Hello,

We sell household appliances and want to add a laser-guided robot vacuum and mop, with a station that empties it, washes and dries its mop, refills its water and charges it. Our buyers have hard floors with rugs, and want to touch the machine only every week or two. We expect to sell 60,000 sets a year in the middle of the market, so cost matters, but a machine that leaks or gets stuck would cost us more.

The robot must pass under furniture 110 mm off the floor and weigh no more than 4 kg. It should cross 15 mm door sills, and rugs with 5 mm pile without wetting them. Along a wall it should leave no more than 10 mm unmopped, on one side at least. We advertise 8,000 Pa of suction and 4 hours on a charge.

The station, with the robot docked and the cord plugged in, must fit a space 400 mm wide, 600 mm deep and 650 mm high. Clean and dirty water need at least 3 litres each. Whatever the owner fills or empties must come out without tools. The drying air may not exceed 55 °C.

It runs on 230 V from an ordinary European socket and may draw 650 W. It has to pass EN 60335. Children live in these homes, so fingers must not reach the motor or mains parts when a container is out.

We are a plastics moulder with a hand assembly line. Our toolroom builds moulds with straight slides, but no unscrewing or collapsing cores. Our people work with ordinary power screwdrivers, and we buy in motors, pumps and sensors.

Please send us a proposal.

Regards,
Product management

The designer's answer:

**1. Loads that follow from the brief**

- I allow 3.5 kg for the robot (34 N) and 5.6 kg for the dry station. Full tanks add up to 75 N at the top of the tower.
- On a 15 mm sill, a wheel of 35 mm radius lifts its load at a lever of √(35² − 20²) = 28.7 mm. With half the robot on it, that is 17 N × 28.7 mm = 0.49 N m.

**2. A tower over the robot's stern**

Tanks beside the robot lose at once: a 350 mm robot in a 400 mm space leaves 25 mm a side. I stack instead. The docking bay is at the bottom, dust and detergent are in the middle, and two tanks stand on top. The tower is 290 mm wide and 575 mm high.

**3. The robot docks nose down by 7°**

The pads need a tray, basin and dust way under them. The slope gives this depth, because its surface is 41 mm up under the pads. A level bay at that height must carry the caster 142 mm ahead of the axle, and then needs 41 / tan 7° = 334 mm of ramp. With the 249 mm behind the axle that makes 725 mm, over the limit. The sloped station is 460 mm deep, and about 520 mm with the cord's bend.

**4. Wheels that drop, and a belly that rides up**

- Each 70 mm wheel hangs on a 60 mm swing arm with its motor in the pivot, and drops 30 mm.
- Two spur stages and a ring gear give (51/15)² × 63/12 = 60.7:1, and 0.3 m/s at 82 rpm.
- The ramp asks 34 N × sin 7° / 2 × 35 mm = 0.07 N m a wheel, against 0.15 rated. The sill asks 0.49, against 0.7 peak.
- The bumper's skirt is 21 mm up, and the belly slopes up to it. A sill too low for the bumper to feel therefore meets a ramp.

**5. A brush deck that floats**

The roller's guard runs 5.6 mm above the floor and the belly 10 mm. A fixed guard would catch on sills. Roller, hood and drive therefore ride on three posts and rise 4.4 mm, until the guard is flush. The drive gives 75/15 × 34/21 = 8.1:1. If carpet drags with 2 N at the 20.7 mm blade radius, the roller needs 0.04 N m of its rated 0.06. The side brush has 0.03 N m, to be tested on carpet.

**6. Mopping to the wall**

A fixed round pad can touch the body's side line only if it is centred on the axle line, where the wheels are. I use two 130 mm pads behind the wheels and put the right one on a 90 mm arm. A 30° swing moves its edge from 130.5 to 177 mm off centre, 2 mm past the body. A spring pulls the arm out and a motor-driven cam draws it in. The cam motor gives 0.12 N m, and the spring's pull on it must be measured.

**7. Lifting the pads without more motors**

A separate lift would add a motor and a frame. Here each pad motor turns backward, and helical ramps lift the spindle 8 mm in 128°. A shaft seal holds the spindle back while this happens: the ramps need 26 N mm and the seal drags with 40. Worm and spur stage give 20 × 36/16 = 45:1. With about 3 N on the pad, friction of 0.7 and a 45 mm mean radius, a pad takes 0.095 + 0.04 = 0.135 N m, against 0.15 rated. That is little margin on an assumed load and friction, so the torque must be measured, and a stronger motor fitted if it falls short.

**8. Dirty water rises by vacuum**

A pump in the waste line would swallow hair. An air pump empties the sealed tank of air instead, so the dirt never passes through a pump. The lift from sump to pipe mouth is 515 mm, or 5 kPa, and the pump is relieved at 12 kPa. The lid then carries up to 12 kPa × 134 × 180 mm = 289 N. Nine ribs in the lid keep the rim on its foam seal, and a float shuts the air pipe when the tank is full.

**9. Dust and fingers**

The station's suction opens a sprung flap under the robot's bin. Dust runs under the basin and through a 34 mm bore duct into a 1.6 litre bag. The dust box plugs into a bulkhead whose motor slots are 3.6 mm high. Bulkhead, frame and rear cover are flame-retardant grades, as the mains parts lie between them.

**10. Power and cables**

- The 14.4 V, 5.2 Ah pack holds 75 Wh, behind a 12 A fuse.
- The emptying motor takes 600 W and charging about 26 W. The dryer's 30 W would make that 656 W, over the limit, so the controller keeps the dryer off during emptying.
- Leads to the stern run past the wheel housings or over the roller's drive, with slack at the mop arm.
- The station's two-pole low-voltage sockets must differ in pitch between 24 V loads, charging contacts and signals, so that a swapped plug can't put 24 V on a signal. The model gives only the contacts' pitch yet, 2 mm. Pumps, valve and dryer share one plug, so the line must mark those leads.
- With three like mains sockets, a cord in the wrong one could bypass the fuse. They are therefore RAST 5 sockets with different coding ribs, and each takes only its own plug.
- Hoses are silicone on barbs. Those in the station also have spring clips, except where the waste hose ends in its strainer.

**Making**

- *Housings, tanks, arms:* injection-moulded ABS. At 60,000 a year the moulds pay, and bosses, ribs and barbs come free. Larger undercuts are reached by straight slides or through windows, and the hose barbs' 0.2 mm beads spring out of the mould.
- *Dust box, bin, front panel:* moulded clear PC, so the owner sees inside.
- *Robot's water tank:* two PP mouldings, welded.
- *Gears:* acetal and PA6 alternate, so unlike plastics mesh. Only the worm is brass.
- *Mop arm:* glass-filled PA6, because it carries a whole drive on one pivot.
- *Seals and sleeves:* pressed silicone and EPDM. Flat gaskets and pads are die cut.
- *Headed pins and studs:* cold headed. Contact and bumper springs are stamped.
- *Bought:* motors, fans, pumps, laser unit, camera, battery, supply, bearings, screws.

**Assembly and service**

1. Fit sensors, wheel modules, caster, side brush motor and roller module to the chassis.
2. Add pad drives, cam, stern panel, fan, water tank, pump and hoses.
3. Mount main board and camera, then close with the upper shell, which carries the bumper.
4. Add laser, covers, battery, bin, side brush and pads.
5. Build the station upward: base and pumps, frame, duct, motor, bulkhead, tank deck, tank sleeve, hoses, rear cover.
6. Add cartridge, dust box, front panel, tanks, wash tray and ramp.

The owner lifts the tanks 31 mm, clear of their guides, and draws them out forward. A sleeve as high as the tanks would make them rise about 235 mm, so it ends 358 mm up, just below the tops of the guides. With its handle up, a lifted tank still needs 112 mm above the tower, and room for the hand. A space 650 mm high leaves only 75, so there the station must first be pulled forward. A grip within the 44 mm left above a lifted tank has to be worked out, and the model still lacks it. The front panel is held by magnets, and dust box and cartridge slide out behind it. Two screws open the battery bay.

**Check against the brief**

| Target | Verdict |
|---|---|
| Under 110 mm furniture | Met: 100 mm |
| Robot up to 4 kg | 3.5 kg estimated, to be weighed |
| 400 × 600 × 650 mm | Met in use: 355 with a brush arm out, 520 with cord, 575. Not met for lifting the tanks out |
| 3 litres each | Met: about 3.8 |
| Attention every week or two | To be tested: it depends on the water per wash and the dust in the home |
| 15 mm sills | Not shown: peak torque lifts the wheels, but their grip must also push the nose up. Square on, a sharp edge asks a grip of 28.7 / 20 = 1.4, more than plain rubber gives, and even once it has lifted the belly by 5 mm, it meets the 22 mm caster barely 1 mm below its axle. Larger wheels and caster, or a ramp before them, must be worked out, then tested |
| 5 mm rugs kept dry | 8 mm lift; sinking wheels and drips to be tested |
| 10 mm at the wall | Right side only: the pad reaches 2 mm past the body; steering to be tested |
| 8,000 Pa | The fan's rating; suction at the floor to be tested |
| 4 hours | Missed at full power: 75 Wh / 110 W = 41 minutes. Four hours allow 19 W on average, to be tested on the quietest setting. With the mop down the pads alone take 2 × 7 W × 0.135 / 0.15 = 13 W, so I expect a miss there too. Full power needs 440 Wh, a 2.4 kg pack: will you advertise shorter, measured times? |
| 650 W | Met by the ratings: 626 W, as the dryer is kept off during emptying, and 642 W if all pumps and the valve run too. The motor's real draw must be measured. The CEE 7/17 plug fits the socket |
| Air at 55 °C | Set by the dryer's thermostat, to be tested |
| No leaks | To be tested: tank seals at 12 kPa, and the robot's hoses, which need clips if they creep off |
| No tools for the owner | Met: tanks, bin, dust box and cartridge come out by hand |
| EN 60335, fingers | To be tested |
| Straight slides | Met: no moulded threads, the curved duct is split in halves, and other undercuts are reached as under Making |
| Hand assembly | Missed in part: five welded joints, two heat-staked switches and the press fits need their own equipment. Can you add a welder, a staking tool and a press? |
| Middle price | Not costed: parts, moulds and labour must be priced before release |

Weak spots that stay open, the first two to be settled on first samples:

- The pad seals may run close to what acetal spindles bear in heat. If so, the spindles need steel sleeves.
- The robot's 5 mm hoses bend at 7 mm radius, about their least. Any that kinks needs a wider bend.
- The chassis needs high injection pressure. Its filling must be calculated before the mould is cut, and gates added if your presses fall short.

I won't release the design for moulds until the tanks' low grip and the way over sills are worked out. By then I also need your answers on running time and line equipment.

design.py (build123d, millimetres) builds the pieces and their assembly, and ends with product, the parts list, where each made piece names the folder of its shop programs. Its other words: bodies: what moves as one, the first standing still; joins: how the copies of a body hold; joints: a tree, each at 0 in the pose drawn; after: joints that move first; stops: copies that meet at the end of a range; couples: gears, screws, belts and cables; followers: pushed along until they touch; springs: their two ends; cables: drawn only; order: each copy with the way it comes from, and how far; show: about six seconds of the product at work; beside: lies by the product; tube: a soft hose that may be pinched shut; bends: pressed aside as the other moves; limbs: a latch, tab or flap that bends as part of its piece; carries: the load of its use; yearly: how many are made in a year; spec: the ratings, loads, sizes and flows of such a product; turn: leaves its place by turning; drives: what moves each axis; tools: tool points with their payload. Part 1 of 5:

FILE: design.py
"""Laser-guided robot vacuum and mop, backed into its emptying and washing station."""
import functools
import math

from build123d import *


# ---- Mouldings and fasteners
WALL = 2.2
DRAFT, DEEP = 1, 0.6  # degrees; DEEP on tall walls
BIG, SMALL = (6.2, 2.3, 3.2), (4.8, 1.7, 2.5)  # boss, pilot and clearance for 2.9 and 2.2 tapping screws
FINE, COARSE, BACKLASH = 0.6, 0.8, 0.12  # gear modules and play
PIN, HANDLE_PIN, STUD = (5, 31, 10, 1.5), (3, 10.5, 5.2, 0.9), (3, 5.5, 6.6, 1.6)  # shank, length, head, its height
PIN_KNURL, HANDLE_PIN_KNURL, STUD_KNURL = 10, 6, 5  # from the tip
KNURL_FIT = 0.05  # a knurl's interference in a thick wall of ABS
PIN_STEP, PIN_TIP = 20.4, 4.6  # the axle's tip is stepped down, so that its knurl passes through the bushes
THIN_BARB, BARB, WASTE_BARB = 3.9, 5.2, 7.4  # over the bead, for hoses of 3, 4 and 6 bore
PIN_D = PIN[0]  # axle of the wheels, mop arm and guide rollers, and the caster's stem
BUSH_D, BUSH_LENGTH, PIVOT_BUSH = 8, 10, 4  # sintered bushes of the wheels and the mop arm

# ---- Robot: origin on the floor under the axle, x to its left, y to its rear
BODY_R, RIM_Z, CREASE_Z, SKIRT_Z = 175, 80, 28, 21
LID_R, LID_Z, LID_SEAM = 154, 81, -70
DECK_Z = 77.5  # top of the upper shell under the lid
BELLY_Z, STERN_Z = 10, 18  # underside in front and over the pads
FLOOR_Z, STERN_FLOOR_Z, CURB_Z = BELLY_Z + WALL, STERN_Z + WALL, 22
BELLY_R, CURB_R, FLANGE_Y = 160, 169, 36  # ahead of the stern's flange the belly slopes up to the bumper's skirt, and so rides onto sills
BUMPER_END, STRIP_END, STERN_START, BUMPER_TRAVEL = 3, -2, 12, 3
BUMPER_SWAY, BUMPER_YAW = 1.6, 0.55  # side room of its end posts; degrees that it turns about the front one
WINDOW_HALF, WINDOW_LOW, WINDOW_HIGH = 58, 37, 66
LENS_Z, LENSES = 51.5, [(-27, 9), (0, 14), (25, 17)]  # x and diameter
TURRET_Y, TURRET_D, TURRET_DISC_D, TURRET_Z = -68, 68, 62.6, 100
KEYS_Y, KEY_X = -124, 10
CONTACT_X, CONTACT_Z, REFILL_X, REFILL_Z = 27, 33, 14, 62  # on the stern panel
PANEL_HALF, PANEL_TOP, PANEL_FOOT_Z, PANEL_SCREWS = 41, 69, 26, [(33, 159), (-33, 159)]  # the stern panel
DOCK_EYES = (0, -10)  # x of the robot's infrared receiver and emitter

# Wheels and their suspension
WHEEL_D, WHEEL_WIDTH, RIM_D, SHIELD_D, LABYRINTH = 70, 20, 59, 57, 1.9
ARM_X, ARM_TILT, ARM_DROP, ARM_R, ARM_DEPTH = 128.5, 3, 30, 19, 13.5  # wheel arm
PINION, SPUR, DRIVER, RING = 15, 51, 12, 63  # teeth: 60.7 to 1
GEAR_1 = FINE * (PINION + SPUR) / 2
GEAR_2 = 2 * GEAR_1
ARM_LENGTH = GEAR_2 + COARSE * (RING - DRIVER) / 2
HORN_LENGTH, HORN_ANGLE, HORN_X, SPRING_PEG_Y = 33, 102, 140.25, 33
ARM_SCREWS = [(-2, 12.3), (-2, -12.3), (70, 0)]
WELL = (104, 147, -82, 40.5)  # wheel well in plan
WHEEL_OPENING = [(106.8, -44), (127.6, -44), (127.6, -67), (144.5, -67), (144.5, 37.6), (106.8, 37.6)]
WELL_SCREWS = [(152, -38), (152, 28), (112, -87)]
LOW_ROOF_Z, HIGH_ROOF_Z = 53, 71.5
DROP_SWITCH, SWITCH_HOLES, SWITCH_THICK = (135.1, -52.5), (-3.25, 3.25), 5.4

# Caster, brushes and the roller's drive
CASTER_Y, CASTER_TRAIL, CASTER_D, CASTER_PIN = -135, 7, 22, 28
STEM_FOOT_Z, STEM_SEAT_Z = 23, 30  # the steel stem's tip in the fork, and the roof that the fork bears on
STEM_TOP_Z = STEM_FOOT_Z + PIN[1] - 0.2  # the stem's greased bore ends under its head
BRUSH_AT, BRUSH_R, BRUSH_ANGLE, BRUSH_SEAT_Z = (-105, -105), 75, -85, 17.2
ROLLER_Y, ROLLER_D, ROLLER_LENGTH, ROLLER_TUBE = -10, 40, 165, 20
ROLLER_SPUR, ROLLER_PINION, ROLLER_GEAR = 75, 21, 34  # teeth: 8.1 to 1
ROLLER_LINES = (115, 140)  # degrees from roller to idler shaft, and on to the motor
HOOD_X, HOOD_HALF, HOOD_Z = 85, 23.5, 43.5
HOOD_FLOAT, HOOD_SLEEVE, GUARD_NOSE, GUARD_NOSE_Z = 4.4, 5, 26.5, 10.6  # the brush deck rises until its guard is flush with the belly
HOOD_POSTS = [(80.5, 20, CURB_Z), (-97.5, -10, CURB_Z), (36, -46, 36.2)]  # x, y and the level that the deck rests on
DOG, DOG_END = 12, -7.5  # across the flats of the roller's driver, and its tip
PLATE_SCREWS, CASE_SCREWS = [(-9, 26.5), (7, 26.5)], [(17, 30), (-10, 44.5), (-35, 10)]
THROAT = (-21, 21, -11, 5)  # from the roller up into the bin
ROLLER_STRETCH, SWEEP, ROLLER_SWEEP = 1, 0.3, 0.7  # of the sleeve on its tube; how far the blades of side brush and roller are bent by the floor
CLIP_X, GUARD_CLIP = 55, [(21.1, 5.6), (21.25, 18.85), (22.05, 19.65), (22.05, 20.1), (21.15, 22.4), (20.15, 22.4), (19.95, 5.6)]  # ramped both ways
UNDER_BARB = [*GUARD_CLIP[:3], (24, 19.65), (24.5, 5.6)]

# Mop pads, their drives and the swing arm
PAD_X, PAD_Y, PAD_D, PAD_HOLE, PAD_THICK = 65.5, 100, 130, 32, 5
PAD_RECESS = [(-180, 33), (-29, 33, 4), (-24, 49, 6), (24, 49, 6), (29, 33, 4), (180, 33), (180, 180), (-180, 180)]
PAD_LIFT, PAD_DROP, LIFT_PITCH, LIFT_PIN_Z, PAD_SPRING = 8, 1, 22.5, 55.3, 22  # a pad can sink below the floor, so that its spring bears on it
SPINDLE_TOP, LIFT_SENSOR_Z = 57.5, 71.1  # a pad that is pushed right up stops on its case, short of the sensor's eye
LIFT_TURN, DROP_TURN = 360 * PAD_LIFT / LIFT_PITCH, 360 * PAD_DROP / LIFT_PITCH
WORM_WHEEL, PAD_PINION, PAD_GEAR, WORM_R = 20, 16, 36, 3.6  # teeth: 45 to 1
CASE_R, CASE_LOW, CASE_SPLIT, CASE_TOP, CASE_END, PAD_MOTOR_X = 14.5, 24.8, 41, 55.5, 57, 22
PAD_CASE_SCREWS, PAD_CASE_FEET = [(-7, 16.8), (-5, -16), (60.5, 0)], [(30, -19.5), (-18, -7)]
LEFT_CASE_ANGLE, MOP_ARM_ANGLE, MOP_ARM, MOP_SWING = 125, 252, 90, 30
MOP_HOOK, MOP_SPRING_POST, MOP_SPRING_Z = (52, -19), (-158, 46), CASE_SPLIT - 1.5
MOP_STOP_D, MOP_STOP_Z = 13, 32  # a hollow post takes the blow when the arm springs out
CAM_AT, CAM_Z, CAM_NOSE_R, CAM_TURN, CAM_SCREW = (-130, 63), 53, 5, 108, (-142, 66)
CAM_HUB_D, CAM_HUB_Z = 7, CAM_Z + 2.3  # the hub takes the whole flat of the gearmotor's shaft
CAM_SENSORS = [(-117, 54, 0), (-134, 77, 75)]

# Bin, fan, water, boards, sensors and fixings
BIN_PLAN = [(-69, -18, 6), (69, -18, 6), (69, 18, 10), (52, 71, 6), (-52, 71, 6), (-69, 18, 10)]  # 400 ml
BIN_LOW, BIN_STEP, BIN_TOP, BIN_WALL = 21.5, 52.5, 75, 1.8
BIN_FOOT_Y, BIN_STOP_X, BIN_PLAY = 17.5, 15, 0.1  # the front of the bin's lower part; stops there and at its lid hold it on the filter gasket
FILTER_HALF, FILTER_LOW, FILTER_HIGH = 34, 28, 62
EMPTYING_PORT, PORT_Z, FLAP_HINGE, FLAP_OPEN = (-19.5, 19.5, 21, 45), 6, (41.2, 19), 70
FAN_AT, FAN_D, FAN_Z, FAN_SCREWS = (-4, 116), 62, 38, [(-39, 125), (29, 101)]
BATTERY_BAY, BATTERY_EAR = (-75.8, 75.8, -108, -40), (82, -72)
BOARD_AT, BOARD_SIZE, BOARD_HOLES = (0, -94, 44), (160, 68), [(-72, -28), (72, -28), (72, 28), (-72, 28)]
KEY_BOARD_SIZE, KEY_BOARD_HOLES, KEY_BOARD_Z, KEY_HIGH = (48, 17), [(-19.5, 0), (19.5, 0)], 67.4, 5.1
DOCK_BOARD_AT, DOCK_BOARD_SIZE, DOCK_BOARD_HOLES = (0, 156.5, 27), (52, 17), [(-22, 0), (22, 0)]
BOARD_THICK = 1.6
WATER_PLAN = [(98, 46, 5), (159, 46, 5), (140, 88, 20), (116, 114, 6), (98, 100, 6)]  # 80 ml
WATER_TOP, WATER_IN, WATER_OUT, OVERFLOW, WATER_SCREWS = 55, (116, 100), (112, 56), (108, 88), [(102, 112), (93, 90)]
PUMP_AT, DRIPS, HOSE_Z = (82, 52), [(88, 76), (-88, 125)], 70.5  # the right drip is over its pad at both ends of the swing
SHELL_SCREWS = [(-92, -84), (92, -86), (-32, -134), (32, -134), (-96, -42), (93, 30), (-62, 138), (82, 122)]
PILLAR_Z = 70
LASER_SCREWS, LASER_Z = [(x, TURRET_Y + y) for x in (-40, 40) for y in (-32, 32)], 68.6
LASER_WELL = (-56, 56, TURRET_Y - 44, TURRET_Y + 44, 8)
LID_MAGNETS, COVER_CLIPS = [(-92, -59), (92, -59), (0, 135)], [(100, -108), (56, -134)]
CLIP_CATCH_Z, KEEPER_Z = 71.5, 72
BUMPER_POSTS = [(-154.5, -50.5), (0, -163.5), (154.5, -50.5)]
LEAF_AT, BUMPER_LEAF = (74, -140, 31), (0.4, 12, 44.5, 40, 8)  # thickness, foot, arm, bend, width
CAMERA_SCREWS, CAMERA_Z = [(-33, -146), (33, -146)], 39
SENSOR_REACH = 14  # from a light sensor's screw to its eye
CLIFF_SENSORS, CLIFF_Z = [(-52, -132, -90), (52, -132, -90), (-155.5, 2, -90), (155.5, 2, -90)], 19
SIDE_SENSORS, SIDE_SENSOR_Z = [(-97, -126, 232.4), (97, -126, -52.4), (-159, -24, 90)], 44  # the bumper's two switches face outward; wall sensor
SPEAKER_AT, CARPET_AT = (101, -107), (52, -119)

# ---- Station: origin on the floor under the middle of the tower's front
HALF, BACK, SEAM_Y, CORNER_R, INNER_BACK = 145, 205, 155, 20, 197
RAMP_TIP, RAMP_SEAM, RAMP_ANGLE, RAMP_R = -255, -60, 7, 42
DOCK_Y, DOCK_Z = -44, 28.5  # the ramp under the robot's axle
TRACK, TRACK_PITCH, RAMP_CLIP_X, RAMP_CLIP_LONG = (97, 139), 7, 128, 14
TRAVEL, OFF_RAMP = 104, 300  # out of the bay, and clear of the station
BAY_Y, BAY_Z, NOTCH_Y, CHEEK_Z, CHIN_Z, PANEL_END = 134, 135, 77, 55, 144.5, 31
LEVEL_Z, BACK_TOP, SLEEVE_TOP = 323, 532, 358  # the sleeve ends below the tops of the tanks' guides, so that lifted tanks come out forward
PLATFORM_Z, BASIN_Z, BASIN_FALL, SUMP_Z, SUMP_D = 50, 23, 0.01, 15, 20  # the basin's floor falls to a sump
BASIN = [(-135, -13, 25), (-38, -13, 8), (-26, 8, 6), (26, 8, 6), (38, -13, 8), (135, -13, 25), (135, 129, 25), (-135, 129, 25)]
CHANNEL = [(0, -11, 27), (-60, 166, 22)]  # dust way under the basin
FRAME_SCREWS = [(-100, 141), (24, 141), (100, 141)]
PILLARS = [(-128, 176), (128, 176)]
BACK_SCREWS = [(x, z) for x, y in PILLARS for z in (160, 305)] + [(-100, 40), (100, 40), (0, 318.5)]
GUIDES, GUIDE_Z = [(-118, 87.2), (118, 87.2)], 104  # they centre the robot within 0.6
NOZZLES, SUMP_AT = [(REFILL_X, 111), (-2, 58), (-13, 58), (-16, 128), (-88, 60)], (12, 116)  # refill, water, detergent, vent, the tank well's drain
NOZZLE_LONG = 12.3  # the refill nozzle ends 1 short of the robot's valve
WASTE_BEND, WASTE_Y = 20, 157  # the waste hose's bends, wide enough not to kink, and where it rises behind the bay
WASTE_Z, PROBE_AT, PROBE_LEVEL = 58.5, (34, 57), 29.5  # the probe stops the pumps 2.8 below the basin's lip
CONTACT_LEAF, CONTACT_LEAF_Z, BEACON_Z = (0.4, 12, 33, 17.5, 8), 120, 83  # as the docked robot holds it, 3.8 back from free: 1.5 N
DRYER_AT, DRYER_SCREWS = (67, 84), [(47, 119), (87, 119)]
DRYER_SLOTS = [(DRYER_AT[0] + x - 8, DRYER_AT[0] + x + 8, 57, 64, 1) for x in (-10, 10)]  # through the bay's wall
DRYER_DUCT = [(-82, 54.5, 3), (-30, 54.5, 3), (-20, 64, 3), (39, 64, 3), (46, 54.5, 3), (88, 54.5, 3), (88, 79.5, 8), (-82, 79.5, 8)]  # on that wall, over the wash nozzles and under the beacon
DRYER_DUCT_DEEP, DRYER_DUCT_WALL, DRYER_OUTLETS = 6.8, 1.2, [(PAD_X, 16), (-PAD_X, 26)]  # x and width: the far one is wider, so that both pads get the same air
PUMPS = [(112, 166), (14, 178), (-22, 178), (70, 178)]  # clean water, detergent, air, diverter valve
CHAMBER = [(-130, 146, 10), (108, 146, 10), (108, 312, 10), (-72, 312, 10), (-72, 252.5, 3), (-130, 252.5, 10)]
CHAMBER_FRONT, CHAMBER_BACK, CHAMBER_FACE = 12, 88, 3.2  # its two large faces bear 20 kPa
BULKHEAD_Y, BULKHEAD_THICK, BULKHEAD_FOOT_Z, BULKHEAD_SCREWS = 100, 2.4, 151, [(-133, 108), (-28, 108)]
COVER_CLIP_Z, COVER_CATCH_Y, BOX_MAGNET = 200, 30, (34, 290)
INLET_AT, DUCT_D, DUCT_BEND = (-60, 196), 38, 24
DUCT_WAY = [(BULKHEAD_Y + 0.2, INLET_AT[1], 0), (121, INLET_AT[1], 0), (CHANNEL[1][1], 135, 0), (CHANNEL[1][1], PLATFORM_Z + 0.2, 0)]
MOTOR_AT, MOTOR_D, MOTOR_RING_Y, MOTOR_SCREWS = (66, 194), 90, 130, [(10, 130), (122, 130)]
EXHAUST_D, EXHAUST_Y = 86, 180  # the duct round the motor's tail
PANEL_MAGNETS = [(-60, 317.3), (60, 317.3), (119, 151)]  # two on the tank deck, one on the frame
DOT_PITCH, DOT_D, DOT_COLUMNS, DOT_ROWS, DOTS_Z = 8, 2.4, 23, 29, (158, 298)
CARTRIDGE_AT, CARTRIDGE, CARTRIDGE_PORT_Z = (-100.5, 8, 256), (45, 130, 56), 9
TANK_X, TANK_Y, TANK_Z = 70.5, 102, 329
TANK_WIDE, TANK_LONG, TANK_HIGH, TANK_R, TANK_BACK_R, TANK_TAPER = 134, 180, 219, 22, 15, 2
TANK_LID_Z, TANK_RIM_Z, TANK_CROWN_Z, TANK_TOP = 218, 228.4, 234, 246
SPIGOT_HIGH, FOAM = 9, 5  # foam gaskets are squeezed by 30%
SEAL_WIDE, RIM_STOP, RIM_STOP_Y = 8, 2.5, (-36, -12, 12, 36)  # ribs in the lid keep the rim on its seal against the vacuum: in from the outline, and along each side
HANDLE_AT, LID_HINGE, LATCH_HINGE = (5, 240), (97, 215), (-95.5, 223)
DIRTY_PORTS, CLEAN_PORT, CLEAN_FLOAT, DIRTY_MAGNET = [(42, 45), (14, 45)], (46, -50), (15, 42), (30, 10)  # waste and air
KERB, KERB_Z, DRAIN_AT = (-133.7, 133.7, 10.3, INNER_BACK - 0.3, 10), 337, (-126, 149)  # the well that the tanks stand in
GUIDE_RIBS, GUIDE_RIB_Z = (60, 120), 360  # they lead each tank onto its ports
STANDPIPE_Z, STANDPIPE, FLOAT_HINGE, FLOAT_Y = 4, 200, (28, 27, 183), -40
FLOAT_SEAT_R, FLOAT_SEAT_HIGH, FLOAT_SEAT_GIVE = 10.5, 2, 0.4  # the soft lip on the air pipe, and how far the float's tail bends it
SLEEVE_SCREWS = [(x, y) for x in (-137.8, 137.8) for y in (45, 135)]
CONTROL_AT, CONTROL_SIZE, CONTROL_HOLES = (-52, 195, 272), (112, 72), [(-51, -31), (51, -31), (51, 31), (-51, 31)]
SUPPLY_AT, SUPPLY_HOLES, GLAND_AT = (62, 195, 282), [(-45, 0), (45, 0)], (-10, 215)
EAVES_Z = 310.5  # the roof over the mains parts
LID_OPEN, LATCH_OPEN, HANDLE_UP, FLOAT_RISE = 205, 186, 122, 20
PLUG_AT = (-90, 262, 18.2)


# ---- Sketches
def polar(r, angle, x=0, y=0):
    return x + r * math.cos(math.radians(angle)), y + r * math.sin(math.radians(angle))


def outline(corners, inset=0):
    """A polygon of corners (x, y) or (x, y, radius), moved inward by inset."""
    if sum(a[0] * b[1] - a[1] * b[0] for a, b in zip(corners, [*corners[1:], corners[0]])) < 0:
        corners = corners[::-1]
    runs = []
    for k, corner in enumerate(corners):
        before, here, after = (Vector(*corners[(k + i) % len(corners)][:2]) for i in (-1, 0, 1))
        u, v = (here - before).normalized(), (after - here).normalized()
        turn = math.atan2(u.cross(v).Z, u.dot(v))
        inward = Vector(-u.Y - v.Y, u.X + v.X).normalized()
        here += inward * (inset / math.cos(turn / 2))
        r = max(corner[2] - math.copysign(1, turn) * inset, 0) if len(corner) > 2 and corner[2] else 0
        reach = r * abs(math.tan(turn / 2))
        runs.append((here - u * reach, here + inward * math.copysign(r / math.cos(turn / 2) - r, turn), here + v * reach))
    edges = []
    for (a, middle, b), (c, _, _) in zip(runs, [*runs[1:], runs[0]]):
        edges += [Edge.make_three_point_arc(a, middle, b)] if (b - a).length > 1e-6 else []
        edges += [Edge.make_line(b, c)] if (c - b).length > 1e-6 else []
    return Face(Wire(edges))


def corners_of(x0, x1, y0, y1, r=0):
    (x0, x1), (y0, y1) = sorted((x0, x1)), sorted((y0, y1))
    return [(x0, y0, r), (x1, y0, r), (x1, y1, r), (x0, y1, r)]


def shrunk(corners, inset):
    """The corners of an anticlockwise, square-cornered polygon, moved inward."""
    moved = []
    for before, (x, y, r), after in zip([corners[-1], *corners], corners, [*corners[1:], corners[0]]):
        u, v = (Vector(x, y) - Vector(before[:2])).normalized(), (Vector(after[:2]) - Vector(x, y)).normalized()
        moved.append(tuple(round(q, 2) for q in (x - inset * (u.Y + v.Y), y + inset * (u.X + v.X), r - inset * u.cross(v).Z)))
    return moved


def rect(x0, x1, y0, y1, r=0, inset=0):
    return outline(corners_of(x0, x1, y0, y1, r), inset)


def disc(d, x=0, y=0):
    return Face(Wire.make_circle(d / 2, Plane((x, y, 0)))).rotate(Axis((x, y, 0), (0, 0, 1)), 37)


def hexagon(across_flats):
    return outline([polar(across_flats / math.sqrt(3), 60 * k) for k in range(6)])


def belt(circles, inset=0):
    """The outline round circles (x, y, radius), listed anticlockwise."""
    circles = [(x, y, r - inset) for x, y, r in circles]
    pairs = list(zip(circles, [*circles[1:], circles[0]]))
    normals = [math.degrees(math.atan2(b[1] - a[1], b[0] - a[0]) - math.acos((a[2] - b[2]) / math.dist(a[:2], b[:2]))) for a, b in pairs]
    edges = []
    for k, ((x, y, r), (x2, y2, r2)) in enumerate(pairs):
        sweep = (normals[k] - normals[k - 1]) % 360
        edges.append(Edge.make_three_point_arc(*(polar(r, normals[k] - sweep * f, x, y) for f in (1, 0.5, 0))))
        edges.append(Edge.make_line(polar(r, normals[k], x, y), polar(r2, normals[k], x2, y2)))
    return Face(Wire(edges))


def gear(module, teeth, thinner=BACKLASH / 2, tip=1, root=1.25):
    """20 degree involute teeth, the first on +x."""
    pitch, pressure = module * teeth / 2, math.radians(20)
    base, top, bottom = pitch * math.cos(pressure), pitch + tip * module, pitch - root * module
    involute = lambda a: math.tan(a) - a
    half = lambda r: math.degrees((math.pi * module / 2 - thinner) / (2 * pitch) + involute(pressure) - involute(math.acos(min(base / r, 1))))
    foot = max(base, bottom)
    flank, edges = (foot, (foot + top) / 2, top), []
    for k in range(teeth):
        at, step = 360 * k / teeth, 360 / teeth
        up, down = [polar(r, at - half(r)) for r in flank], [polar(r, at + half(r)) for r in flank[::-1]]
        gap = [down[-1], *([polar(bottom, at + half(foot)), polar(bottom, at + step - half(foot))] if foot > bottom else []), polar(foot, at + step - half(foot))]
        edges += [Edge.make_three_point_arc(*up), Edge.make_line(up[-1], down[0]), Edge.make_three_point_arc(*down)]
        edges += [Edge.make_line(a, b) for a, b in zip(gap, gap[1:])]
    return Face(Wire(edges))


def meshed(angle, teeth, other, line):
    """The turn of a gear that lies in direction line from one turned by angle."""
    return line + 180 - (angle - line) * teeth / other + 180 / other


def both(points):
    return [(s * x, *rest) for s in (1, -1) for x, *rest in points]


def seen(place, points):
    """Points of a placed sketch, in the plan that holds it."""
    return [tuple((place * Pos(*p)).position)[:2] for p in points]


# ---- Features. A sketch is true at start and narrows by its draft toward end; on="X" sketches in (y, z), on="Y" in (x, z).
def prism(sketch, start, end, draft=DRAFT, on="Z"):
    if on == "Y":
        start, end = -start, -end
    solid = Solid.extrude(sketch.moved(Pos(0, 0, start)), (0, 0, end - start))
    if draft:
        sides = [f for f in solid.faces() if abs(f.normal_at().Z) < 0.5]
        solid = solid.draft(sides, Plane((0, 0, start), z_dir=(0, 0, end - start)), draft)
    return solid.moved({"X": Plane.YZ, "Y": Plane.XZ, "Z": Plane.XY}[on].location)


def pad(sketches, start, end, draft=DRAFT, on="Z", mode=Mode.ADD):
    add([prism(s, start, end, draft, on) for s in (sketches if isinstance(sketches, list) else [sketches])], mode=mode)


def pocket(sketches, start, end, draft=DRAFT, on="Z"):
    pad(sketches, start, end, draft, on, Mode.SUBTRACT)


def trim(sketch, start, end, draft=DRAFT, on="Z"):
    pad(sketch, start, end, draft, on, Mode.INTERSECT)


def fence(outer, inner, start, end, draft=DRAFT, on="Z"):
    """A wall between two outlines that thins toward its end."""
    add(prism(outer, start, end, draft, on) - prism(inner, start, end, -draft, on))


def posts(points, d, start, end, draft=DRAFT, on="Z"):
    pad([disc(d, *p[:2]) for p in points], start, end, draft, on)


def holes(points, d, start, end, draft=0, on="Z"):
    pocket([disc(d, *p[:2]) for p in points], start, end, draft, on)


def bosses(points, size, start, end, on="Z"):
    """Screw bosses, with their pilot holes from the end."""
    posts(points, size[0] + 0.035 * abs(end - start), start, end, on=on)
    holes(points, size[1], end, end + math.copysign(min(abs(end - start), 9 if size == BIG else 6.5), start - end), DEEP, on)


def pillars(points, size, foot, end):
    """Tall screw bosses, cored from the underside at foot."""
    posts(points, size[0] + 1 + 0.035 * (end - foot), foot + 1, end)
    holes(points, size[0] - 2.4 + 0.035 * (end - foot), foot - 0.5, end - 10.5, DRAFT)
    holes(points, size[1], end, end - 9, DEEP)


def dimples(points, d, face, floor, bore=0, on="Z", wall=2):
    """Wells sunk into a face, for a screw's head or a magnet."""
    way = math.copysign(wall, floor - face)
    posts(points, d + 2 * wall, face + way / 2, floor + way, on=on)
    holes(points, d, face - way / 20, floor, DRAFT, on)
    if bore:
        holes(points, bore, floor, floor + way, on=on)


def lathe(profile, at=(0, 0)):
    """The solid of a profile of (radius, z) about an upright axis."""
    return Solid.revolve(outline(profile).moved(Plane.XZ.location), 360, Axis.Z).moved(Pos(*at) * Rot(0, 0, 53))


def seat(at, d, mouth, floor):
    """A seat that grips straight for 2.9 above its floor, and flares from there as a lead-in."""
    add(lathe([(0, floor), (d / 2, floor), (d / 2, floor + math.copysign(2.9, mouth - floor)), (d / 2 + 0.25, mouth), (0, mouth)], at), mode=Mode.SUBTRACT)


def waisted(at, d, start, end):
    """A long bore, drafted from both ends to a straight land of d in the middle."""
    middle, land = (start + end) / 2, 2.9
    flare = (end - start - land) / 2 * math.tan(math.radians(0.55))
    add(lathe([(0, start), (d / 2 + flare, start), (d / 2, middle - land / 2), (d / 2, middle + land / 2), (d / 2 + flare, end), (0, end)], at), mode=Mode.SUBTRACT)


def turned(profile, at=(0, 0), mode=Mode.ADD):
    add(lathe(profile, at), mode=mode)


def barbs(points, d, root, tip):
    """Hose barbs: a neck for the clip, and a bead of diameter d that tapers to the tip."""
    bead = tip + math.copysign(2.6, root - tip)
    add([lathe([(0, root), (d / 2 - 0.1, root), (d / 2 - 0.2, bead + math.copysign(0.3, root - tip)), (d / 2, bead), (d / 2 - 0.45, tip), (0, tip)], p[:2]) for p in points])


def sleeve(bore, d, length):
    with BuildPart() as part:
        posts([(0, 0)], d, 0, length, 0)
        holes([(0, 0)], bore, 0, length)
    return part.part


def gasket(outer, inner, thick):
    with BuildPart() as part:
        pad(outline(outer), 0, thick, 0)
        pocket(outline(inner), 0, thick, 0)
    return part.part


def damper(bore, d, length, ribs):
    """A rubber sleeve that bears on its seat with ribs only."""
    with BuildPart() as part:
        posts([(0, 0)], d - 1.6, 0, length, 0)
        pad([rect(d / 2 - 1, d / 2, -0.8, 0.8).rotate(Axis.Z, 360 * k / ribs + 7.5) for k in range(ribs)], 0, length, 0)
        holes([(0, 0)], bore, 0, length)
    return part.part


def hose(points, bore, d, bend):
    with BuildPart() as part:
        with BuildLine() as way:
            FilletPolyline(points, radius=bend)
        with BuildSketch(Plane(points[0], z_dir=Vector(points[1]) - Vector(points[0]))):
            Circle(d / 2)
            if bore:
                Circle(bore / 2, mode=Mode.SUBTRACT)
        sweep(path=way.line)
    return part.part


# ---- Places
DOCK = Pos(0, DOCK_Y, DOCK_Z) * Rot(RAMP_ANGLE, 0, 0)
PIVOT_Y, PIVOT_Z = polar(-ARM_LENGTH, ARM_TILT, 0, WHEEL_D / 2)
ARMS = [Plane((s * ARM_X, PIVOT_Y, PIVOT_Z), (0, *polar(1, ARM_TILT)), (s, 0, 0)).location for s in (1, -1)]
HORN_Y, HORN_Z = polar(HORN_LENGTH, HORN_ANGLE + ARM_TILT, PIVOT_Y, PIVOT_Z)
GEARBOX = Plane((HOOD_X, ROLLER_Y, ROLLER_D / 2), (0, 1, 0), (1, 0, 0)).location
IDLER_AT = polar(FINE * (ROLLER_PINION + ROLLER_GEAR) / 2, ROLLER_LINES[0])
ROLLER_MOTOR_AT = polar(FINE * (PINION + ROLLER_SPUR) / 2, ROLLER_LINES[1], *IDLER_AT)
CASES = [Pos(PAD_X, PAD_Y) * Rot(0, 0, LEFT_CASE_ANGLE), Pos(-PAD_X, PAD_Y) * Rot(0, 0, MOP_ARM_ANGLE)]
MOP_PIVOT = polar(MOP_ARM, MOP_ARM_ANGLE, -PAD_X, PAD_Y)
WORM_Y = FINE * WORM_WHEEL / 2 + WORM_R
WORM_AT = (math.sqrt((FINE * (PAD_PINION + PAD_GEAR) / 2) ** 2 - WORM_Y**2), WORM_Y)
CAM_REACH = -(CASES[1].inverse() * Pos(*CAM_AT)).position.Y - CASE_R - CAM_NOSE_R
TANKS = [Pos(-TANK_X, TANK_Y, TANK_Z), Pos(TANK_X, TANK_Y, TANK_Z)]
DECK_PORTS = seen(TANKS[0], DIRTY_PORTS) + seen(TANKS[1], [CLEAN_PORT])
LEVEL_SENSOR, TANK_SENSOR = [(x + SENSOR_REACH, y, 180) for x, y in seen(TANKS[1], [CLEAN_FLOAT]) + seen(TANKS[0], [DIRTY_MAGNET])]
BOX_SENSOR = (BOX_MAGNET[0] - SENSOR_REACH, BOX_MAGNET[1])
HOOD_POST = HOOD_SLEEVE + HOOD_FLOAT
DOWN, TO_LEFT, TO_RIGHT, TO_FRONT, TO_REAR = Rot(180, 0, 0), Rot(0, 90, 0), Rot(0, -90, 0), Rot(90, 0, 0), Rot(-90, 0, 0)  # where a piece's +z points


def swung(angle):
    """The right pad's gear case with the mop arm out by angle."""
    return Pos(*MOP_PIVOT) * Rot(0, 0, MOP_ARM_ANGLE + angle) * Pos(-MOP_ARM, 0)


def ramp_z(y):
    return DOCK_Z + (y - DOCK_Y) * math.tan(math.radians(RAMP_ANGLE))


def stern_y(x):
    return math.sqrt(BODY_R**2 - x**2)


def eyes(sensors):
    return [polar(SENSOR_REACH, a, x, y) for x, y, a in sensors]


# ======== Robot: body
def wheel_openings():
    return [prism(outline([(s * x, y) for x, y in WHEEL_OPENING]), BELLY_Z - 1, CURB_Z, -DEEP) for s in (1, -1)]

def make_chassis():
    dish = [(0, BELLY_Z), (168.8, BELLY_Z), (CURB_R, CURB_Z), (0, CURB_Z)]
    x0, x1, y0, y1 = WELL
    with BuildPart() as part:
        turned(dish)
        room = lathe([(0, FLOOR_Z), (BELLY_R - 1, FLOOR_Z), (CURB_R - 1.2, CURB_Z + 1), (0, CURB_Z + 1)])
        add(room - prism(outline(PAD_RECESS, -WALL), BELLY_Z - 1, STERN_FLOOR_Z, 3), mode=Mode.SUBTRACT)
        # wheel wells, with the ribs under each arm's two journals
        for s in (1, -1):
            fence(rect(s * x0, s * x1, y0, y1, 4), rect(s * x0, s * x1, y0, y1, 4, WALL), BELLY_Z + 1, CURB_Z)
            pad(rect(s * 123, s * 125.4, PIVOT_Y - 9, PIVOT_Y + 9), BELLY_Z + 1, PIVOT_Z - 18.5)
            pad(rect(s * 145.1, s * 146.7, PIVOT_Y - 3.6, PIVOT_Y + 3.6), CURB_Z - 1, PIVOT_Z - 4.2)
        bosses(both(WELL_SCREWS), BIG, FLOOR_Z - 0.1, CURB_Z)
        # battery bay, caster well and side brush seat
        pad(rect(*BATTERY_BAY, 3, -WALL), BELLY_Z + 1, 36.2)
        pad([rect(s * 76, s * 88.5, BATTERY_EAR[1] - 7, BATTERY_EAR[1] + 7, 2) for s in (1, -1)], BELLY_Z + 1, 16.7)
        bosses(both([BATTERY_EAR]), BIG, 16, 24)
        turned([(0, 11), (24.6, 11), (24.4, 30.7), (22.9, 32.2), (6.3, 32.2), (5, STEM_TOP_Z), (0, STEM_TOP_Z)], (0, CASTER_Y))
        pad(rect(-10.5, 10.5, BATTERY_BAY[2] - 5.5, BATTERY_BAY[2] - 1), BELLY_Z + 1, 32.2)  # ties the two
        posts([BRUSH_AT], 32, BELLY_Z + 1, BRUSH_SEAT_Z)
        # the brush deck's guide posts
        posts(HOOD_POSTS[:2], 8.2, BELLY_Z + 1, CURB_Z)
        holes(HOOD_POSTS[:2], 4.2, BELLY_Z, CURB_Z - WALL, DRAFT)
        for x, y, z in HOOD_POSTS:
            posts([(x, y)], 5.6, z - 0.5, z + HOOD_POST, DEEP)
            holes([(x, y)], BIG[1], z + HOOD_POST, z, DEEP)
        # bin well, open at the back for the fan duct, and the emptying port in its floor
        well = prism(outline(BIN_PLAN, -2.7), BELLY_Z + 1, DECK_Z - WALL, 0.55) - prism(outline(BIN_PLAN, 0.2), BELLY_Z + 1, DECK_Z - WALL, -0.55)
        add((well & prism(rect(-80, 80, 23, 80), BELLY_Z, DECK_Z)) - prism(rect(-42, 42, 60, 81), DECK_Z, STERN_FLOOR_Z - 1))
        pad(rect(*EMPTYING_PORT, 3, -2), BELLY_Z + 1, BIN_LOW)
        pad(rect(-21, 21, EMPTYING_PORT[3] + 0.5, 49), BELLY_Z + 1, STERN_FLOOR_Z)
        posts(both([(40, 58)]), 4, STERN_Z + 1, BIN_LOW)
        # the bin's lower stops, with a lead-in, braced on the port's wall
        face, brace = BIN_FOOT_Y - BIN_PLAY, EMPTYING_PORT[2] - 1
        stop = outline([(face - 3, BELLY_Z + 1), (brace, BELLY_Z + 1), (brace, BIN_LOW - 0.5), (face, BIN_LOW - 0.5), (face - 0.05, BIN_LOW + 2.5), (face - 1.9, BIN_LOW + 6), (face - 2.7, BIN_LOW + 6)])
        add([prism(stop, -25, 25, 0, "X") & prism(rect(x - 1.3, x + 1.3, 10, 25), BELLY_Z, BIN_LOW + 7, DEEP) for x in (BIN_STOP_X, -BIN_STOP_X)])
        # mop arm: pivot, outer stop, spring post and the cam motor's tower
        posts([MOP_PIVOT], 11, BELLY_Z + 1, 20.7)
        outer_stop = seen(swung(MOP_SWING), [(16, 0.3 - CASE_R - MOP_STOP_D / 2)])
        posts(outer_stop, MOP_STOP_D, STERN_Z + 1, MOP_STOP_Z)
        holes(outer_stop, MOP_STOP_D - 4, STERN_Z, MOP_STOP_Z - WALL, DRAFT)
        posts([MOP_SPRING_POST], 8.4, STERN_Z + 1, MOP_SPRING_Z - 2.5)  # the hook lies on this shoulder
        posts([MOP_SPRING_POST], 4.2, MOP_SPRING_Z - 3, MOP_SPRING_Z + 5, DEEP)
        holes([MOP_SPRING_POST], 4.4, STERN_Z, MOP_SPRING_Z - 4.7, DRAFT)
        pad(rect(-7.6, 7.6, -8.6, 8.6, 1.5).moved(Pos(*CAM_AT)), STERN_Z + 1, CAM_Z, DEEP)
        pad(rect(CAM_SCREW[0] + 2, CAM_AT[0] - 6, CAM_SCREW[1] - 2.6, CAM_SCREW[1] + 2.6), STERN_Z + 1, CAM_Z, DEEP)
        pocket(rect(-5.35, 5.35, -6.35, 6.35).moved(Pos(*CAM_AT)), CAM_Z, CAM_Z - 24, DEEP)
        pocket(rect(-5.3, 5.3, -6.3, 6.3).moved(Pos(*CAM_AT)), STERN_Z, CAM_Z - 24 - WALL)
        pocket(rect(-9, 0, -5, -1).moved(Pos(*CAM_AT)), CAM_Z, CAM_Z - 23)  # wire slot
        # water circuit
        fence(disc(29.4, *PUMP_AT), disc(24.7, *PUMP_AT), STERN_Z + 1, 34, DEEP)
        barbs(DRIPS, THIN_BARB, STERN_Z + 1, 27)
        # screw bosses
        pillars(WATER_SCREWS, BIG, STERN_Z, WATER_TOP - WALL)
        pillars(seen(CASES[0], PAD_CASE_FEET), BIG, STERN_Z, CASE_SPLIT - WALL)
        bosses(seen(Pos(*DOCK_BOARD_AT), DOCK_BOARD_HOLES), SMALL, STERN_FLOOR_Z - 0.1, DOCK_BOARD_AT[2])
        bosses(PANEL_SCREWS, SMALL, STERN_FLOOR_Z - 0.1, PANEL_FOOT_Z)
        bosses(CLIFF_SENSORS, SMALL, FLOOR_Z - 0.1, CLIFF_Z)
        board = seen(Pos(*BOARD_AT), BOARD_HOLES)
        bosses(board[2:], SMALL, 36.1, BOARD_AT[2])
        pillars(board[:2] + SIDE_SENSORS, SMALL, BELLY_Z, BOARD_AT[2])
        pillars(CAMERA_SCREWS, SMALL, BELLY_Z, CAMERA_Z)
        pillars([CAM_SCREW], SMALL, STERN_Z, CAM_Z)
        pillars(FAN_SCREWS, BIG, STERN_Z, FAN_Z - 3)
        pillars(SHELL_SCREWS[:6], BIG, BELLY_Z, PILLAR_Z)
        pillars(SHELL_SCREWS[6:], BIG, STERN_Z, PILLAR_Z)
        # seats of the bumper's leaf springs, the speaker and the carpet sensor
        x, y, z = LEAF_AT
        for s in (1, -1):
            pad([rect(s * (x - 6), s * (x + 6), y, y + 2.6), rect(s * (x - 2.3), s * (x + 2.3), y + 1, y + 8.5)], BELLY_Z + 1, z + 4, DEEP)
        holes([(x, z), (-x, z)], SMALL[1], y - 1, y + 7.2, on="Y")
        fence(disc(27.4, *SPEAKER_AT), disc(23.1, *SPEAKER_AT), BELLY_Z + 1, 15)
        fence(disc(14.4, *CARPET_AT), disc(10.1, *CARPET_AT), BELLY_Z + 1, 15)
        # underside
        slope = lathe([(BELLY_R, BELLY_Z), (CURB_R, SKIRT_Z), (BODY_R, SKIRT_Z), (BODY_R, BELLY_Z)])
        add(slope & prism(rect(-180, 180, -180, FLANGE_Y), 0, 30, 0), mode=Mode.SUBTRACT)
        add((prism(disc(344.4), STERN_FLOOR_Z, STERN_Z) - prism(disc(335.6), STERN_FLOOR_Z, STERN_Z, 0)) & prism(rect(-180, 180, FLANGE_Y, 180), 0, 30, 0))
        pocket(outline(PAD_RECESS), BELLY_Z - 1, STERN_Z, 3)
        near, far = ROLLER_Y - GUARD_NOSE - 0.6, ROLLER_Y + HOOD_HALF + 0.6
        skid = outline([(far + 0.3, BELLY_Z + 0.5), (far + 0.3, BELLY_Z - 0.2), (EMPTYING_PORT[2] - 0.8, PORT_Z), (EMPTYING_PORT[3] + 1.2, PORT_Z), (48.6, 8.2), (48.7, BELLY_Z + 0.5)])
        add(prism(skid, -25, 25, 0, "X") & prism(rect(-22, 22, 5, 60), BELLY_Z + 1, PORT_Z - 1, 9))  # rides over sills and onto the station's lip
        pocket(rect(*EMPTYING_PORT, 3), BIN_LOW, PORT_Z)
        pocket(rect(*BATTERY_BAY, 3), BELLY_Z, 34)
        pocket([rect(s * 70, s * 86.3, BATTERY_EAR[1] - 4.8, BATTERY_EAR[1] + 4.8) for s in (1, -1)], BELLY_Z, 14.5)
        holes(both([BATTERY_EAR]), BIG[1], 14, 24)
        pocket(rect(-70, -58, -54, -44, 2), 37, 33, 0)  # battery lead
        turned([(0, 9), (22.4, 9), (22.1, STEM_SEAT_Z), (0, STEM_SEAT_Z)], (0, CASTER_Y), Mode.SUBTRACT)
        waisted((0, CASTER_Y), PIN_D + 0.1, STEM_SEAT_Z, STEM_TOP_Z)
        holes([BRUSH_AT], 27.6, BELLY_Z, BRUSH_SEAT_Z - WALL, DRAFT)
        holes([BRUSH_AT], 7.2, BELLY_Z, BRUSH_SEAT_Z)
        holes(seen(Pos(*BRUSH_AT), both([(8.5, 0)])), 3.3, BELLY_Z, BRUSH_SEAT_Z)
        add(wheel_openings(), mode=Mode.SUBTRACT)
        pocket(outline([(-92, near), (103.7, near), (103.7, far), (-86.6, far), (-92, 3)]), BELLY_Z, FLOOR_Z, 0)
        slot = [seen(swung(a), [(0, 0)])[0] for a in (0, MOP_SWING / 2, MOP_SWING)]
        pocket([belt([(*p, 9) for p in slot]), disc(18, PAD_X, PAD_Y)], STERN_Z, STERN_FLOOR_Z, 0)
        holes([MOP_PIVOT], PIN_TIP - KNURL_FIT, BELLY_Z, 20.7)
        holes([OVERFLOW], 6.8, STERN_Z, STERN_FLOOR_Z)
        holes(DRIPS, 1.7, STERN_Z, 27)
        pocket([rect(x - 3.5, x + 3.5, y - 5.5, y + 5.5, 1) for x, y in eyes(CLIFF_SENSORS)] + [disc(7, *CARPET_AT)], BELLY_Z, FLOOR_Z + 1.5, 0)
        holes([SPEAKER_AT] + [polar(7, 60 * k, *SPEAKER_AT) for k in range(6)], 3, BELLY_Z, FLOOR_Z)
    return part.part


def flank(inner_r):
    """The robot's side and rim in section, in to inner_r."""
    return [(BODY_R - 1.2, SKIRT_Z), (BODY_R, CREASE_Z), (BODY_R - 0.55, RIM_Z, 3.5), (inner_r, RIM_Z), (inner_r - 0.05, RIM_Z - WALL), (BODY_R - 2.85, RIM_Z - WALL, 1.3), (BODY_R - 2.25, SKIRT_Z)]


def make_upper_shell():
    under = DECK_Z - WALL
    with BuildPart() as part:
        # stern wall and rim, with a strip behind each end of the bumper
        turned(flank(LID_R + 1.2))
        turned([(LID_R + 1.15, under), (LID_R + 3.2, under), (LID_R + 3.3, RIM_Z - 1), (LID_R + 1.3, RIM_Z - 1)])
        pad([rect(s * 155.5, s * 171.5, STERN_START - 1, STERN_START + 3.2) for s in (1, -1)], RIM_Z - 1, under, DRAFT)
        pad([rect(s * 169.3, s * 173.2, STERN_START - 1, STERN_START + 2.8) for s in (1, -1)], under + 1, 23, 0.55)
        trim(rect(-180, 180, STERN_START, 180), SKIRT_Z - 1, RIM_Z + 1, DEEP)
        add(lathe([(0, under), (168.5, under), (168.45, DECK_Z), (0, DECK_Z)]) & prism(rect(-180, 180, -180, STERN_START + 3), 0, 90, 0))
        posts([(0, 0)], 2 * LID_R + 4, under, DECK_Z, 0)
        strip = lathe([(169.3, 23), (170.7, 23), (170.15, DECK_Z), (167.4, DECK_Z), (167.4, under), (168.1, under)])
        add((strip & prism(rect(-180, 180, STRIP_END, STERN_START + 3), DECK_Z + 1, 22, DEEP)).solids())
        # laser well and bin opening
        pad(rect(*LASER_WELL, -2), DECK_Z - 1, LASER_Z - WALL)
        pocket(rect(*LASER_WELL), DECK_Z, LASER_Z)
        pocket(belt([(0, TURRET_Y, 36), (-40, TURRET_Y, 14)]), LASER_Z, LASER_Z - WALL, 0)
        posts(LASER_SCREWS, BIG[0], LASER_Z - 1, LASER_Z - 8)
        holes(LASER_SCREWS, BIG[1], LASER_Z, LASER_Z - 8)
        pocket(outline(BIN_PLAN, -0.8), DECK_Z, under, 0)
        face = BIN_PLAN[0][1] - BIN_PLAY
        for x in (BIN_STOP_X, -BIN_STOP_X):  # the bin's upper stops, with a lead-in
            pad(outline([(face - 1.5, under), (face, under), (face, under + WALL / 2), (face - 0.7, DECK_Z), (face - 1.5, DECK_Z)]), x - 4, x + 4, 0, "X")
        pocket(rect(45.5, 61, -50, -21.6), DECK_Z, LASER_Z - 3)  # the roller's motor rises into this corner
        # fixings
        dimples(SHELL_SCREWS, 7, DECK_Z, PILLAR_Z + 2, BIG[2])
        pocket([rect(s * (x - 2.6), s * (x + 0.7), y - 3.3, y + 3.3) for x, y in COVER_CLIPS for s in (1, -1)], DECK_Z, under, 0)
        pad([rect(s * (x + 0.7), s * (x + 2.7), y - 3.3, y + 3.3) for x, y in COVER_CLIPS for s in (1, -1)], under + 0.1, CLIP_CATCH_Z)
        fence(disc(6, *CAM_AT), disc(3, *CAM_AT), under + 0.1, 62.2, DEEP)  # keeps the arm's cam on its shaft
        dimples(LID_MAGNETS, 10.4, DECK_Z, 76.6, wall=3.8)
        holes(LID_MAGNETS, 6.1, 77, 74.5)
        bosses(seen(Pos(0, KEYS_Y), KEY_BOARD_HOLES) + CAM_SENSORS, SMALL, under + 0.1, KEY_BOARD_Z + BOARD_THICK)
        holes(both([(KEY_X, KEYS_Y)]), 7, DECK_Z, under)
        # the bumper's front post slides and turns in a slot; its end posts float in windows
        pocket([rect(x - side, x + side, y - 2.55, y + BUMPER_TRAVEL + 2.55, 2.4) for x, y in BUMPER_POSTS for side in [2.55 + BUMPER_SWAY * bool(x)]], DECK_Z, under, 0)
        # vents on both quarters
        for s in (1, -1):
            pocket([disc(2.2, 66 + 5 * i + 2.5 * (k % 2), 33 + 4 * k) for i in range(4) for k in range(9)], s * 180, s * 140, 0, "X")
        add([(prism(rect(88, 89.2, 32, 66), s * 140, s * 180, 0, "X") - prism(disc(2 * BODY_R - 1.8), 0, RIM_Z, 0)) for s in (1, -1)], mode=Mode.SUBTRACT)  # the seam behind them
        pocket(rect(-PANEL_HALF, PANEL_HALF, SKIRT_Z - 1, PANEL_TOP), 180, 160, 0, "Y")  # it comes down over the stern panel
    return part.part


def make_stern_panel():
    """It stands on the chassis with the studs, docking eyes and refill port, so that they are connected before the shell goes on."""
    with BuildPart() as part:
        turned(flank(LID_R))
        trim(rect(0.2 - PANEL_HALF, PANEL_HALF - 0.2, SKIRT_Z - 1, PANEL_TOP - 0.2), 160, 180, 0, "Y")
        pad([rect(x - 4.6, x + 4.6, PANEL_FOOT_Z, PANEL_FOOT_Z + WALL) for x, y in PANEL_SCREWS], 170.5, PANEL_SCREWS[0][1] - 3, DEEP, "Y")
        pocket([rect(x - 1.25, x + 1.25, PANEL_FOOT_Z - 1, PANEL_FOOT_Z + 3) for x, y in PANEL_SCREWS], PANEL_SCREWS[0][1] - 3, PANEL_SCREWS[0][1] + 1.3, DEEP, "Y")
        pocket([rect(-37, -11, z, z + 2.4) for z in range(47, 64, 4)], 180, 160, 0, "Y")  # exhaust
        holes(both([(CONTACT_X, CONTACT_Z)]), 10.4, 180, stern_y(CONTACT_X) - 1, on="Y")
        holes(both([(CONTACT_X, CONTACT_Z)]), STUD[0] - KNURL_FIT, 180, 165, on="Y")
        holes([*[(x, CONTACT_Z) for x in DOCK_EYES], (REFILL_X, REFILL_Z)], 8.1, 180, 165, on="Y")
    return part.part


def make_bumper():
    with BuildPart() as part:
        turned(flank(160))
        trim(rect(-180, 180, -180, BUMPER_END), SKIRT_Z - 1, RIM_Z + 1, DEEP)
        # chin under the window, and the ribs beside it
        chin = lathe([(173.5, 27), (176.2, 28.5), (176.2, 32.5), (173.5, 34)])
        add(chin & prism(rect(-64, 64, 20, 40), -150, -180, 8, "Y"))
        bezel = prism(rect(-61.5, 61.5, 31, 69, 5), -180, -150, 0, "Y") - prism(rect(-WINDOW_HALF - 0.6, WINDOW_HALF + 0.6, 30, WINDOW_HIGH + 0.6, 3), -180, -150, 0, "Y")
        add(bezel & lathe([(173.6, 32), (175.7, 32), (175.4, 70), (173.6, 70)]))
        ribs = [prism(rect(s * 62.5, s * 71, z, z + 1.4), -180, -150, 0, "Y") for s in (1, -1) for z in range(40, 65, 3)]
        add([lathe([(174.1, 36), (177, 36), (177, 68), (173.9, 68)]) & rib for rib in ribs], mode=Mode.SUBTRACT)
        # window, with a rebate for its pane
        add(prism(rect(-WINDOW_HALF, WINDOW_HALF, WINDOW_LOW, WINDOW_HIGH, 3), -180, -150, 0, "Y") - prism(disc(346.6), 0, RIM_Z, 0), mode=Mode.SUBTRACT)
        pocket(rect(-WINDOW_HALF, WINDOW_HALF, WINDOW_LOW, WINDOW_HIGH, 3, 2.5), -180, -150, 0, "Y")
        pocket(rect(-18, -2, 36, 47, 2), -180, -165, 0, "X")  # wall sensor
        # guide posts
        posts(BUMPER_POSTS, 4.9, RIM_Z - 1, KEEPER_Z + 1.6, DEEP)
        holes(BUMPER_POSTS, SMALL[1], KEEPER_Z + 1.6, RIM_Z - 0.9)
    return part.part


def make_sensor_window():
    with BuildPart() as part:
        turned([(173.35, 30), (174.75, 30), (174.75, 70), (173.35, 70)])
        trim(rect(-WINDOW_HALF, WINDOW_HALF, WINDOW_LOW, WINDOW_HIGH, 3, 0.1), -160, -180, DRAFT, "Y")
        pocket([disc(d, x, LENS_Z) for x, d in LENSES], -180, -160, 0, "Y")
        pocket([outline([(s * 37, 41), (s * 45.5, 45), (s * 45.5, 59), (s * 37, 63)]) for s in (1, -1)], -180, -160, 0, "Y")  # line lasers
    return part.part


def lid_disc(y0, y1):
    """The part of the robot's top between y0 and y1, with a lip round its edge."""
    turned([(0, LID_Z), (LID_R - 0.1, LID_Z, 1.2), (LID_R, DECK_Z), (LID_R - 2, DECK_Z), (LID_R - 2.1, LID_Z - WALL), (0, LID_Z - WALL)])
    trim(rect(-160, 160, y0, y1), DECK_Z, LID_Z)
    holes([(0, TURRET_Y)], 88, DECK_Z, LID_Z, -DRAFT)


def make_top_lid():
    with BuildPart() as part:
        lid_disc(LID_SEAM + 0.25, 160)
        posts(LID_MAGNETS, 9.6, LID_Z - 1, 76.7)
        holes(LID_MAGNETS, 6.1, 76.7, 78.7)
        pad([rect(x - 0.6, x + 0.6, -10, 50) for x in (-35, 35)], LID_Z - 1, BIN_TOP + 2.1)  # hold the bin on its seal
    return part.part


def make_front_cover():
    with BuildPart() as part:
        lid_disc(-160, LID_SEAM - 0.25)
        pocket(belt([(-16, KEYS_Y, 8.7), (16, KEYS_Y, 8.7)]), LID_Z, DECK_Z, 0)
        clip = [(-0.7, LID_Z - 1), (-0.5, CLIP_CATCH_Z - 3), (0.3, CLIP_CATCH_Z - 3), (1.35, CLIP_CATCH_Z - 1), (1.35, CLIP_CATCH_Z - 0.6), (0.55, CLIP_CATCH_Z + 0.2), (0.65, LID_Z - 1)]
        for x, y in COVER_CLIPS:
            pad([outline([(s * (x + a), z) for a, z in clip]) for s in (1, -1)], y - 3, y + 3, 0, "Y")
    return part.part


def make_keypad():
    with BuildPart() as part:
        pad(belt([(-16, 0, 10.6), (16, 0, 10.6)]), DECK_Z, LID_Z - WALL)
        pad(belt([(-16, 0, 8.4), (16, 0, 8.4)]), DECK_Z + 1, LID_Z + 0.2)
        pocket(belt([(-16, 0, 7), (16, 0, 7)]), DECK_Z, LID_Z - 1.4)
        posts(both([(KEY_X, 0)]), 4, LID_Z - 1, KEY_BOARD_Z + BOARD_THICK + KEY_HIGH + 0.2)
    return part.part


def make_turret_guard():
    r, feet = TURRET_D / 2, [(x, y - TURRET_Y) for x, y in LASER_SCREWS]
    with BuildPart() as part:
        turned([(0, TURRET_Z), (r - 0.2, TURRET_Z, 1.2), (r, 89.5), (r - 2, 89.5), (r - 2.2, TURRET_Z - 2.4), (0, TURRET_Z - 2.4)])
        holes([(0, 0)], TURRET_DISC_D + 0.4, TURRET_Z, TURRET_Z - 0.5)
        turned([(r + 0.6, 77.4), (41, 77.4), (41.1, 75.3), (43.1, 75.3), (43, 80, 1), (r + 0.7, 80)])
        post = lathe([(r + 0.25, 77.4), (r + 2.4, 77.4), (r + 2, 92.5, 1.5), (r - 1, 92.5), (r - 1, 89.5), (r, 89.5)])  # outside the cap's edge
        add([(post & prism(rect(0, 40, -3.3, 3.3), 77, TURRET_Z)).rotate(Axis.Z, a) for a in (-90, 30, 150)])
        pad([rect(41.5, math.hypot(*p), -4.6, 4.6).rotate(Axis.Z, math.degrees(math.atan2(p[1], p[0]))) for p in feet], 75.3, 77.4)
        dimples(feet, 6.4, 77.4, LASER_Z + 3.6, BIG[2], wall=1.6)
    return part.part


def make_turret_disc():
    with BuildPart() as part:
        posts([(0, 0)], TURRET_DISC_D, 0, 0.5, 0)
    return part.part


def make_battery_cover():
    y = BATTERY_EAR[1]
    with BuildPart() as part:
        pad(rect(*BATTERY_BAY, 3, 0.3), BELLY_Z, BELLY_Z + 2)
        pad([rect(x - 0.7, x + 0.7, BATTERY_BAY[2] + 4, BATTERY_BAY[3] - 4) for x in (-55, -20, 20, 55)], BELLY_Z + 1, 13.5)
        pad([rect(s * 74.4, s * 76.4, y - 4.4, y + 4.4) for s in (1, -1)], BELLY_Z, 14.5)
        pad([rect(s * 75, s * 85.9, y - 4.3, y + 4.3) for s in (1, -1)], 12.5, 14.5)
        holes(both([BATTERY_EAR]), BIG[2], 12, 15)
    return part.part


BATTERY_PAD = corners_of(-50, 50, -20, 20, 3)


def make_battery_pad():
    with BuildPart() as part:
        pad(outline(BATTERY_PAD), 0, 1.5, 0)
    return part.part


def leaf(thick, foot, arm, angle, wide):
    """A strip along y with a screw hole at the origin, bent up beyond its foot."""
    r, knee = 4 * thick, foot / 2
    with BuildPart() as part:
        ends = [polar(q, angle - 90, knee, r + thick) for q in (r + thick, r)]
        tips = [polar(arm, angle, *p) for p in ends]
        with BuildSketch(Plane.YZ):
            with BuildLine():
                Polyline((knee, thick), (-knee, thick), (-knee, 0), (knee, 0))
                RadiusArc((knee, 0), ends[0], -r - thick)
                Polyline(ends[0], *tips, ends[1])
                RadiusArc(ends[1], (knee, thick), r)
            make_face()
        extrude(amount=wide / 2, both=True)
        holes([(0, 0)], SMALL[2], 0, thick)
    return part.part


def make_bumper_spring():
    return leaf(*BUMPER_LEAF)


def headed(d, length, head, high, step=0, tip=0):
    """The profile of a cold-headed pin with a lead-in, stepped down to tip if that is given."""
    r, shoulder = (tip or d) / 2, [(d / 2, 0.35 - step), (tip / 2, -step)] if tip else []
    return [(0, high), (head / 2 - 0.3, high), (head / 2, high - 0.3), (head / 2, 0), (d / 2, 0), *shoulder, (r, 0.5 - length), (r - 0.3, -length), (0, -length)]


def make_charging_stud():
    with BuildPart() as part:
        turned(headed(*STUD))
    return part.part


def make_headed_pin():
    with BuildPart() as part:
        turned(headed(*PIN, PIN_STEP, PIN_TIP))
    return part.part


def board(size, points, bore=2.7):
    with BuildPart() as part:
        pad(rect(-size[0] / 2, size[0] / 2, -size[1] / 2, size[1] / 2), 0, BOARD_THICK, 0)
        holes(points, bore, 0, BOARD_THICK)
    return part.part


def make_main_board():
    return board(BOARD_SIZE, BOARD_HOLES)


def make_key_board():
    return board(KEY_BOARD_SIZE, KEY_BOARD_HOLES)


def make_dock_board():
    return board(DOCK_BOARD_SIZE, DOCK_BOARD_HOLES)


# ======== Robot: wheels and caster. An arm's origin is its pivot, x runs to the axle and z outboard.
def arm_plan(inset=0):
    return belt([(0, 0, ARM_R), (GEAR_2, -0.01, ARM_R), (ARM_LENGTH, 0, 16), (GEAR_2, 0.01, ARM_R)], inset)


def wheel_arm(up):
    with BuildPart() as part:
        pad(arm_plan(), ARM_DEPTH, 0)
        add(prism(arm_plan(-0.25), 0, ARM_DEPTH, DEEP) & prism(disc(SHIELD_D - 0.2, ARM_LENGTH), 0, ARM_DEPTH))  # over the shield the draft turns round
        pad(belt([(*polar(15, up * HORN_ANGLE), 5), (*polar(HORN_LENGTH, up * HORN_ANGLE), 4)]), ARM_DEPTH, ARM_DEPTH - 3.5)
        pocket(arm_plan(2), ARM_DEPTH, 2)
        holes([polar(HORN_LENGTH, up * HORN_ANGLE)], 3, ARM_DEPTH, 0)
        fence(disc(36.5), disc(32.2), 0.1, -8, DEEP)  # journal round the motor
        # a shield closes the wheel's ring gear, and its lip runs inside the rim as a labyrinth
        add(prism(disc(SHIELD_D, ARM_LENGTH), 0, 1.8) - prism(arm_plan(1), 0, 2, 0))
        fence(disc(RIM_D - 3.4, ARM_LENGTH), disc(RIM_D - 5.6, ARM_LENGTH), 0.1, -LABYRINTH)
        posts([(ARM_LENGTH, 0)], 11, 0.1, -8.7)
        posts([(ARM_LENGTH, 0)], 8.2, 1.9, 7.7)
        posts([(GEAR_1, 0)], 6, 0.1, -1.4)
        bosses(ARM_SCREWS, SMALL, 1.9, 9.4)
        holes([(0, 0)], 6.3, 0, 2)
        holes(both([(8.5, 0)]), 2.8, 0, 2)
        holes([(GEAR_1, 0)], 3.05, 2, -0.2)
        holes([(GEAR_2, 0)], 12, 0, 2)
        shank, tip = (PIN_D - 0.09) / 2, (PIN_TIP - 0.09) / 2  # one land for the axle, one for its knurl
        turned([(0, -8.7), (shank + 0.07, -8.7), (shank, -2), (shank, 0.9), (tip, 1.3), (tip, 4.2), (tip + 0.04, 7.7), (0, 7.7)], (ARM_LENGTH, 0), Mode.SUBTRACT)
    return part.part


def make_left_wheel_arm():
    return wheel_arm(1)


def make_right_wheel_arm():
    return wheel_arm(-1)
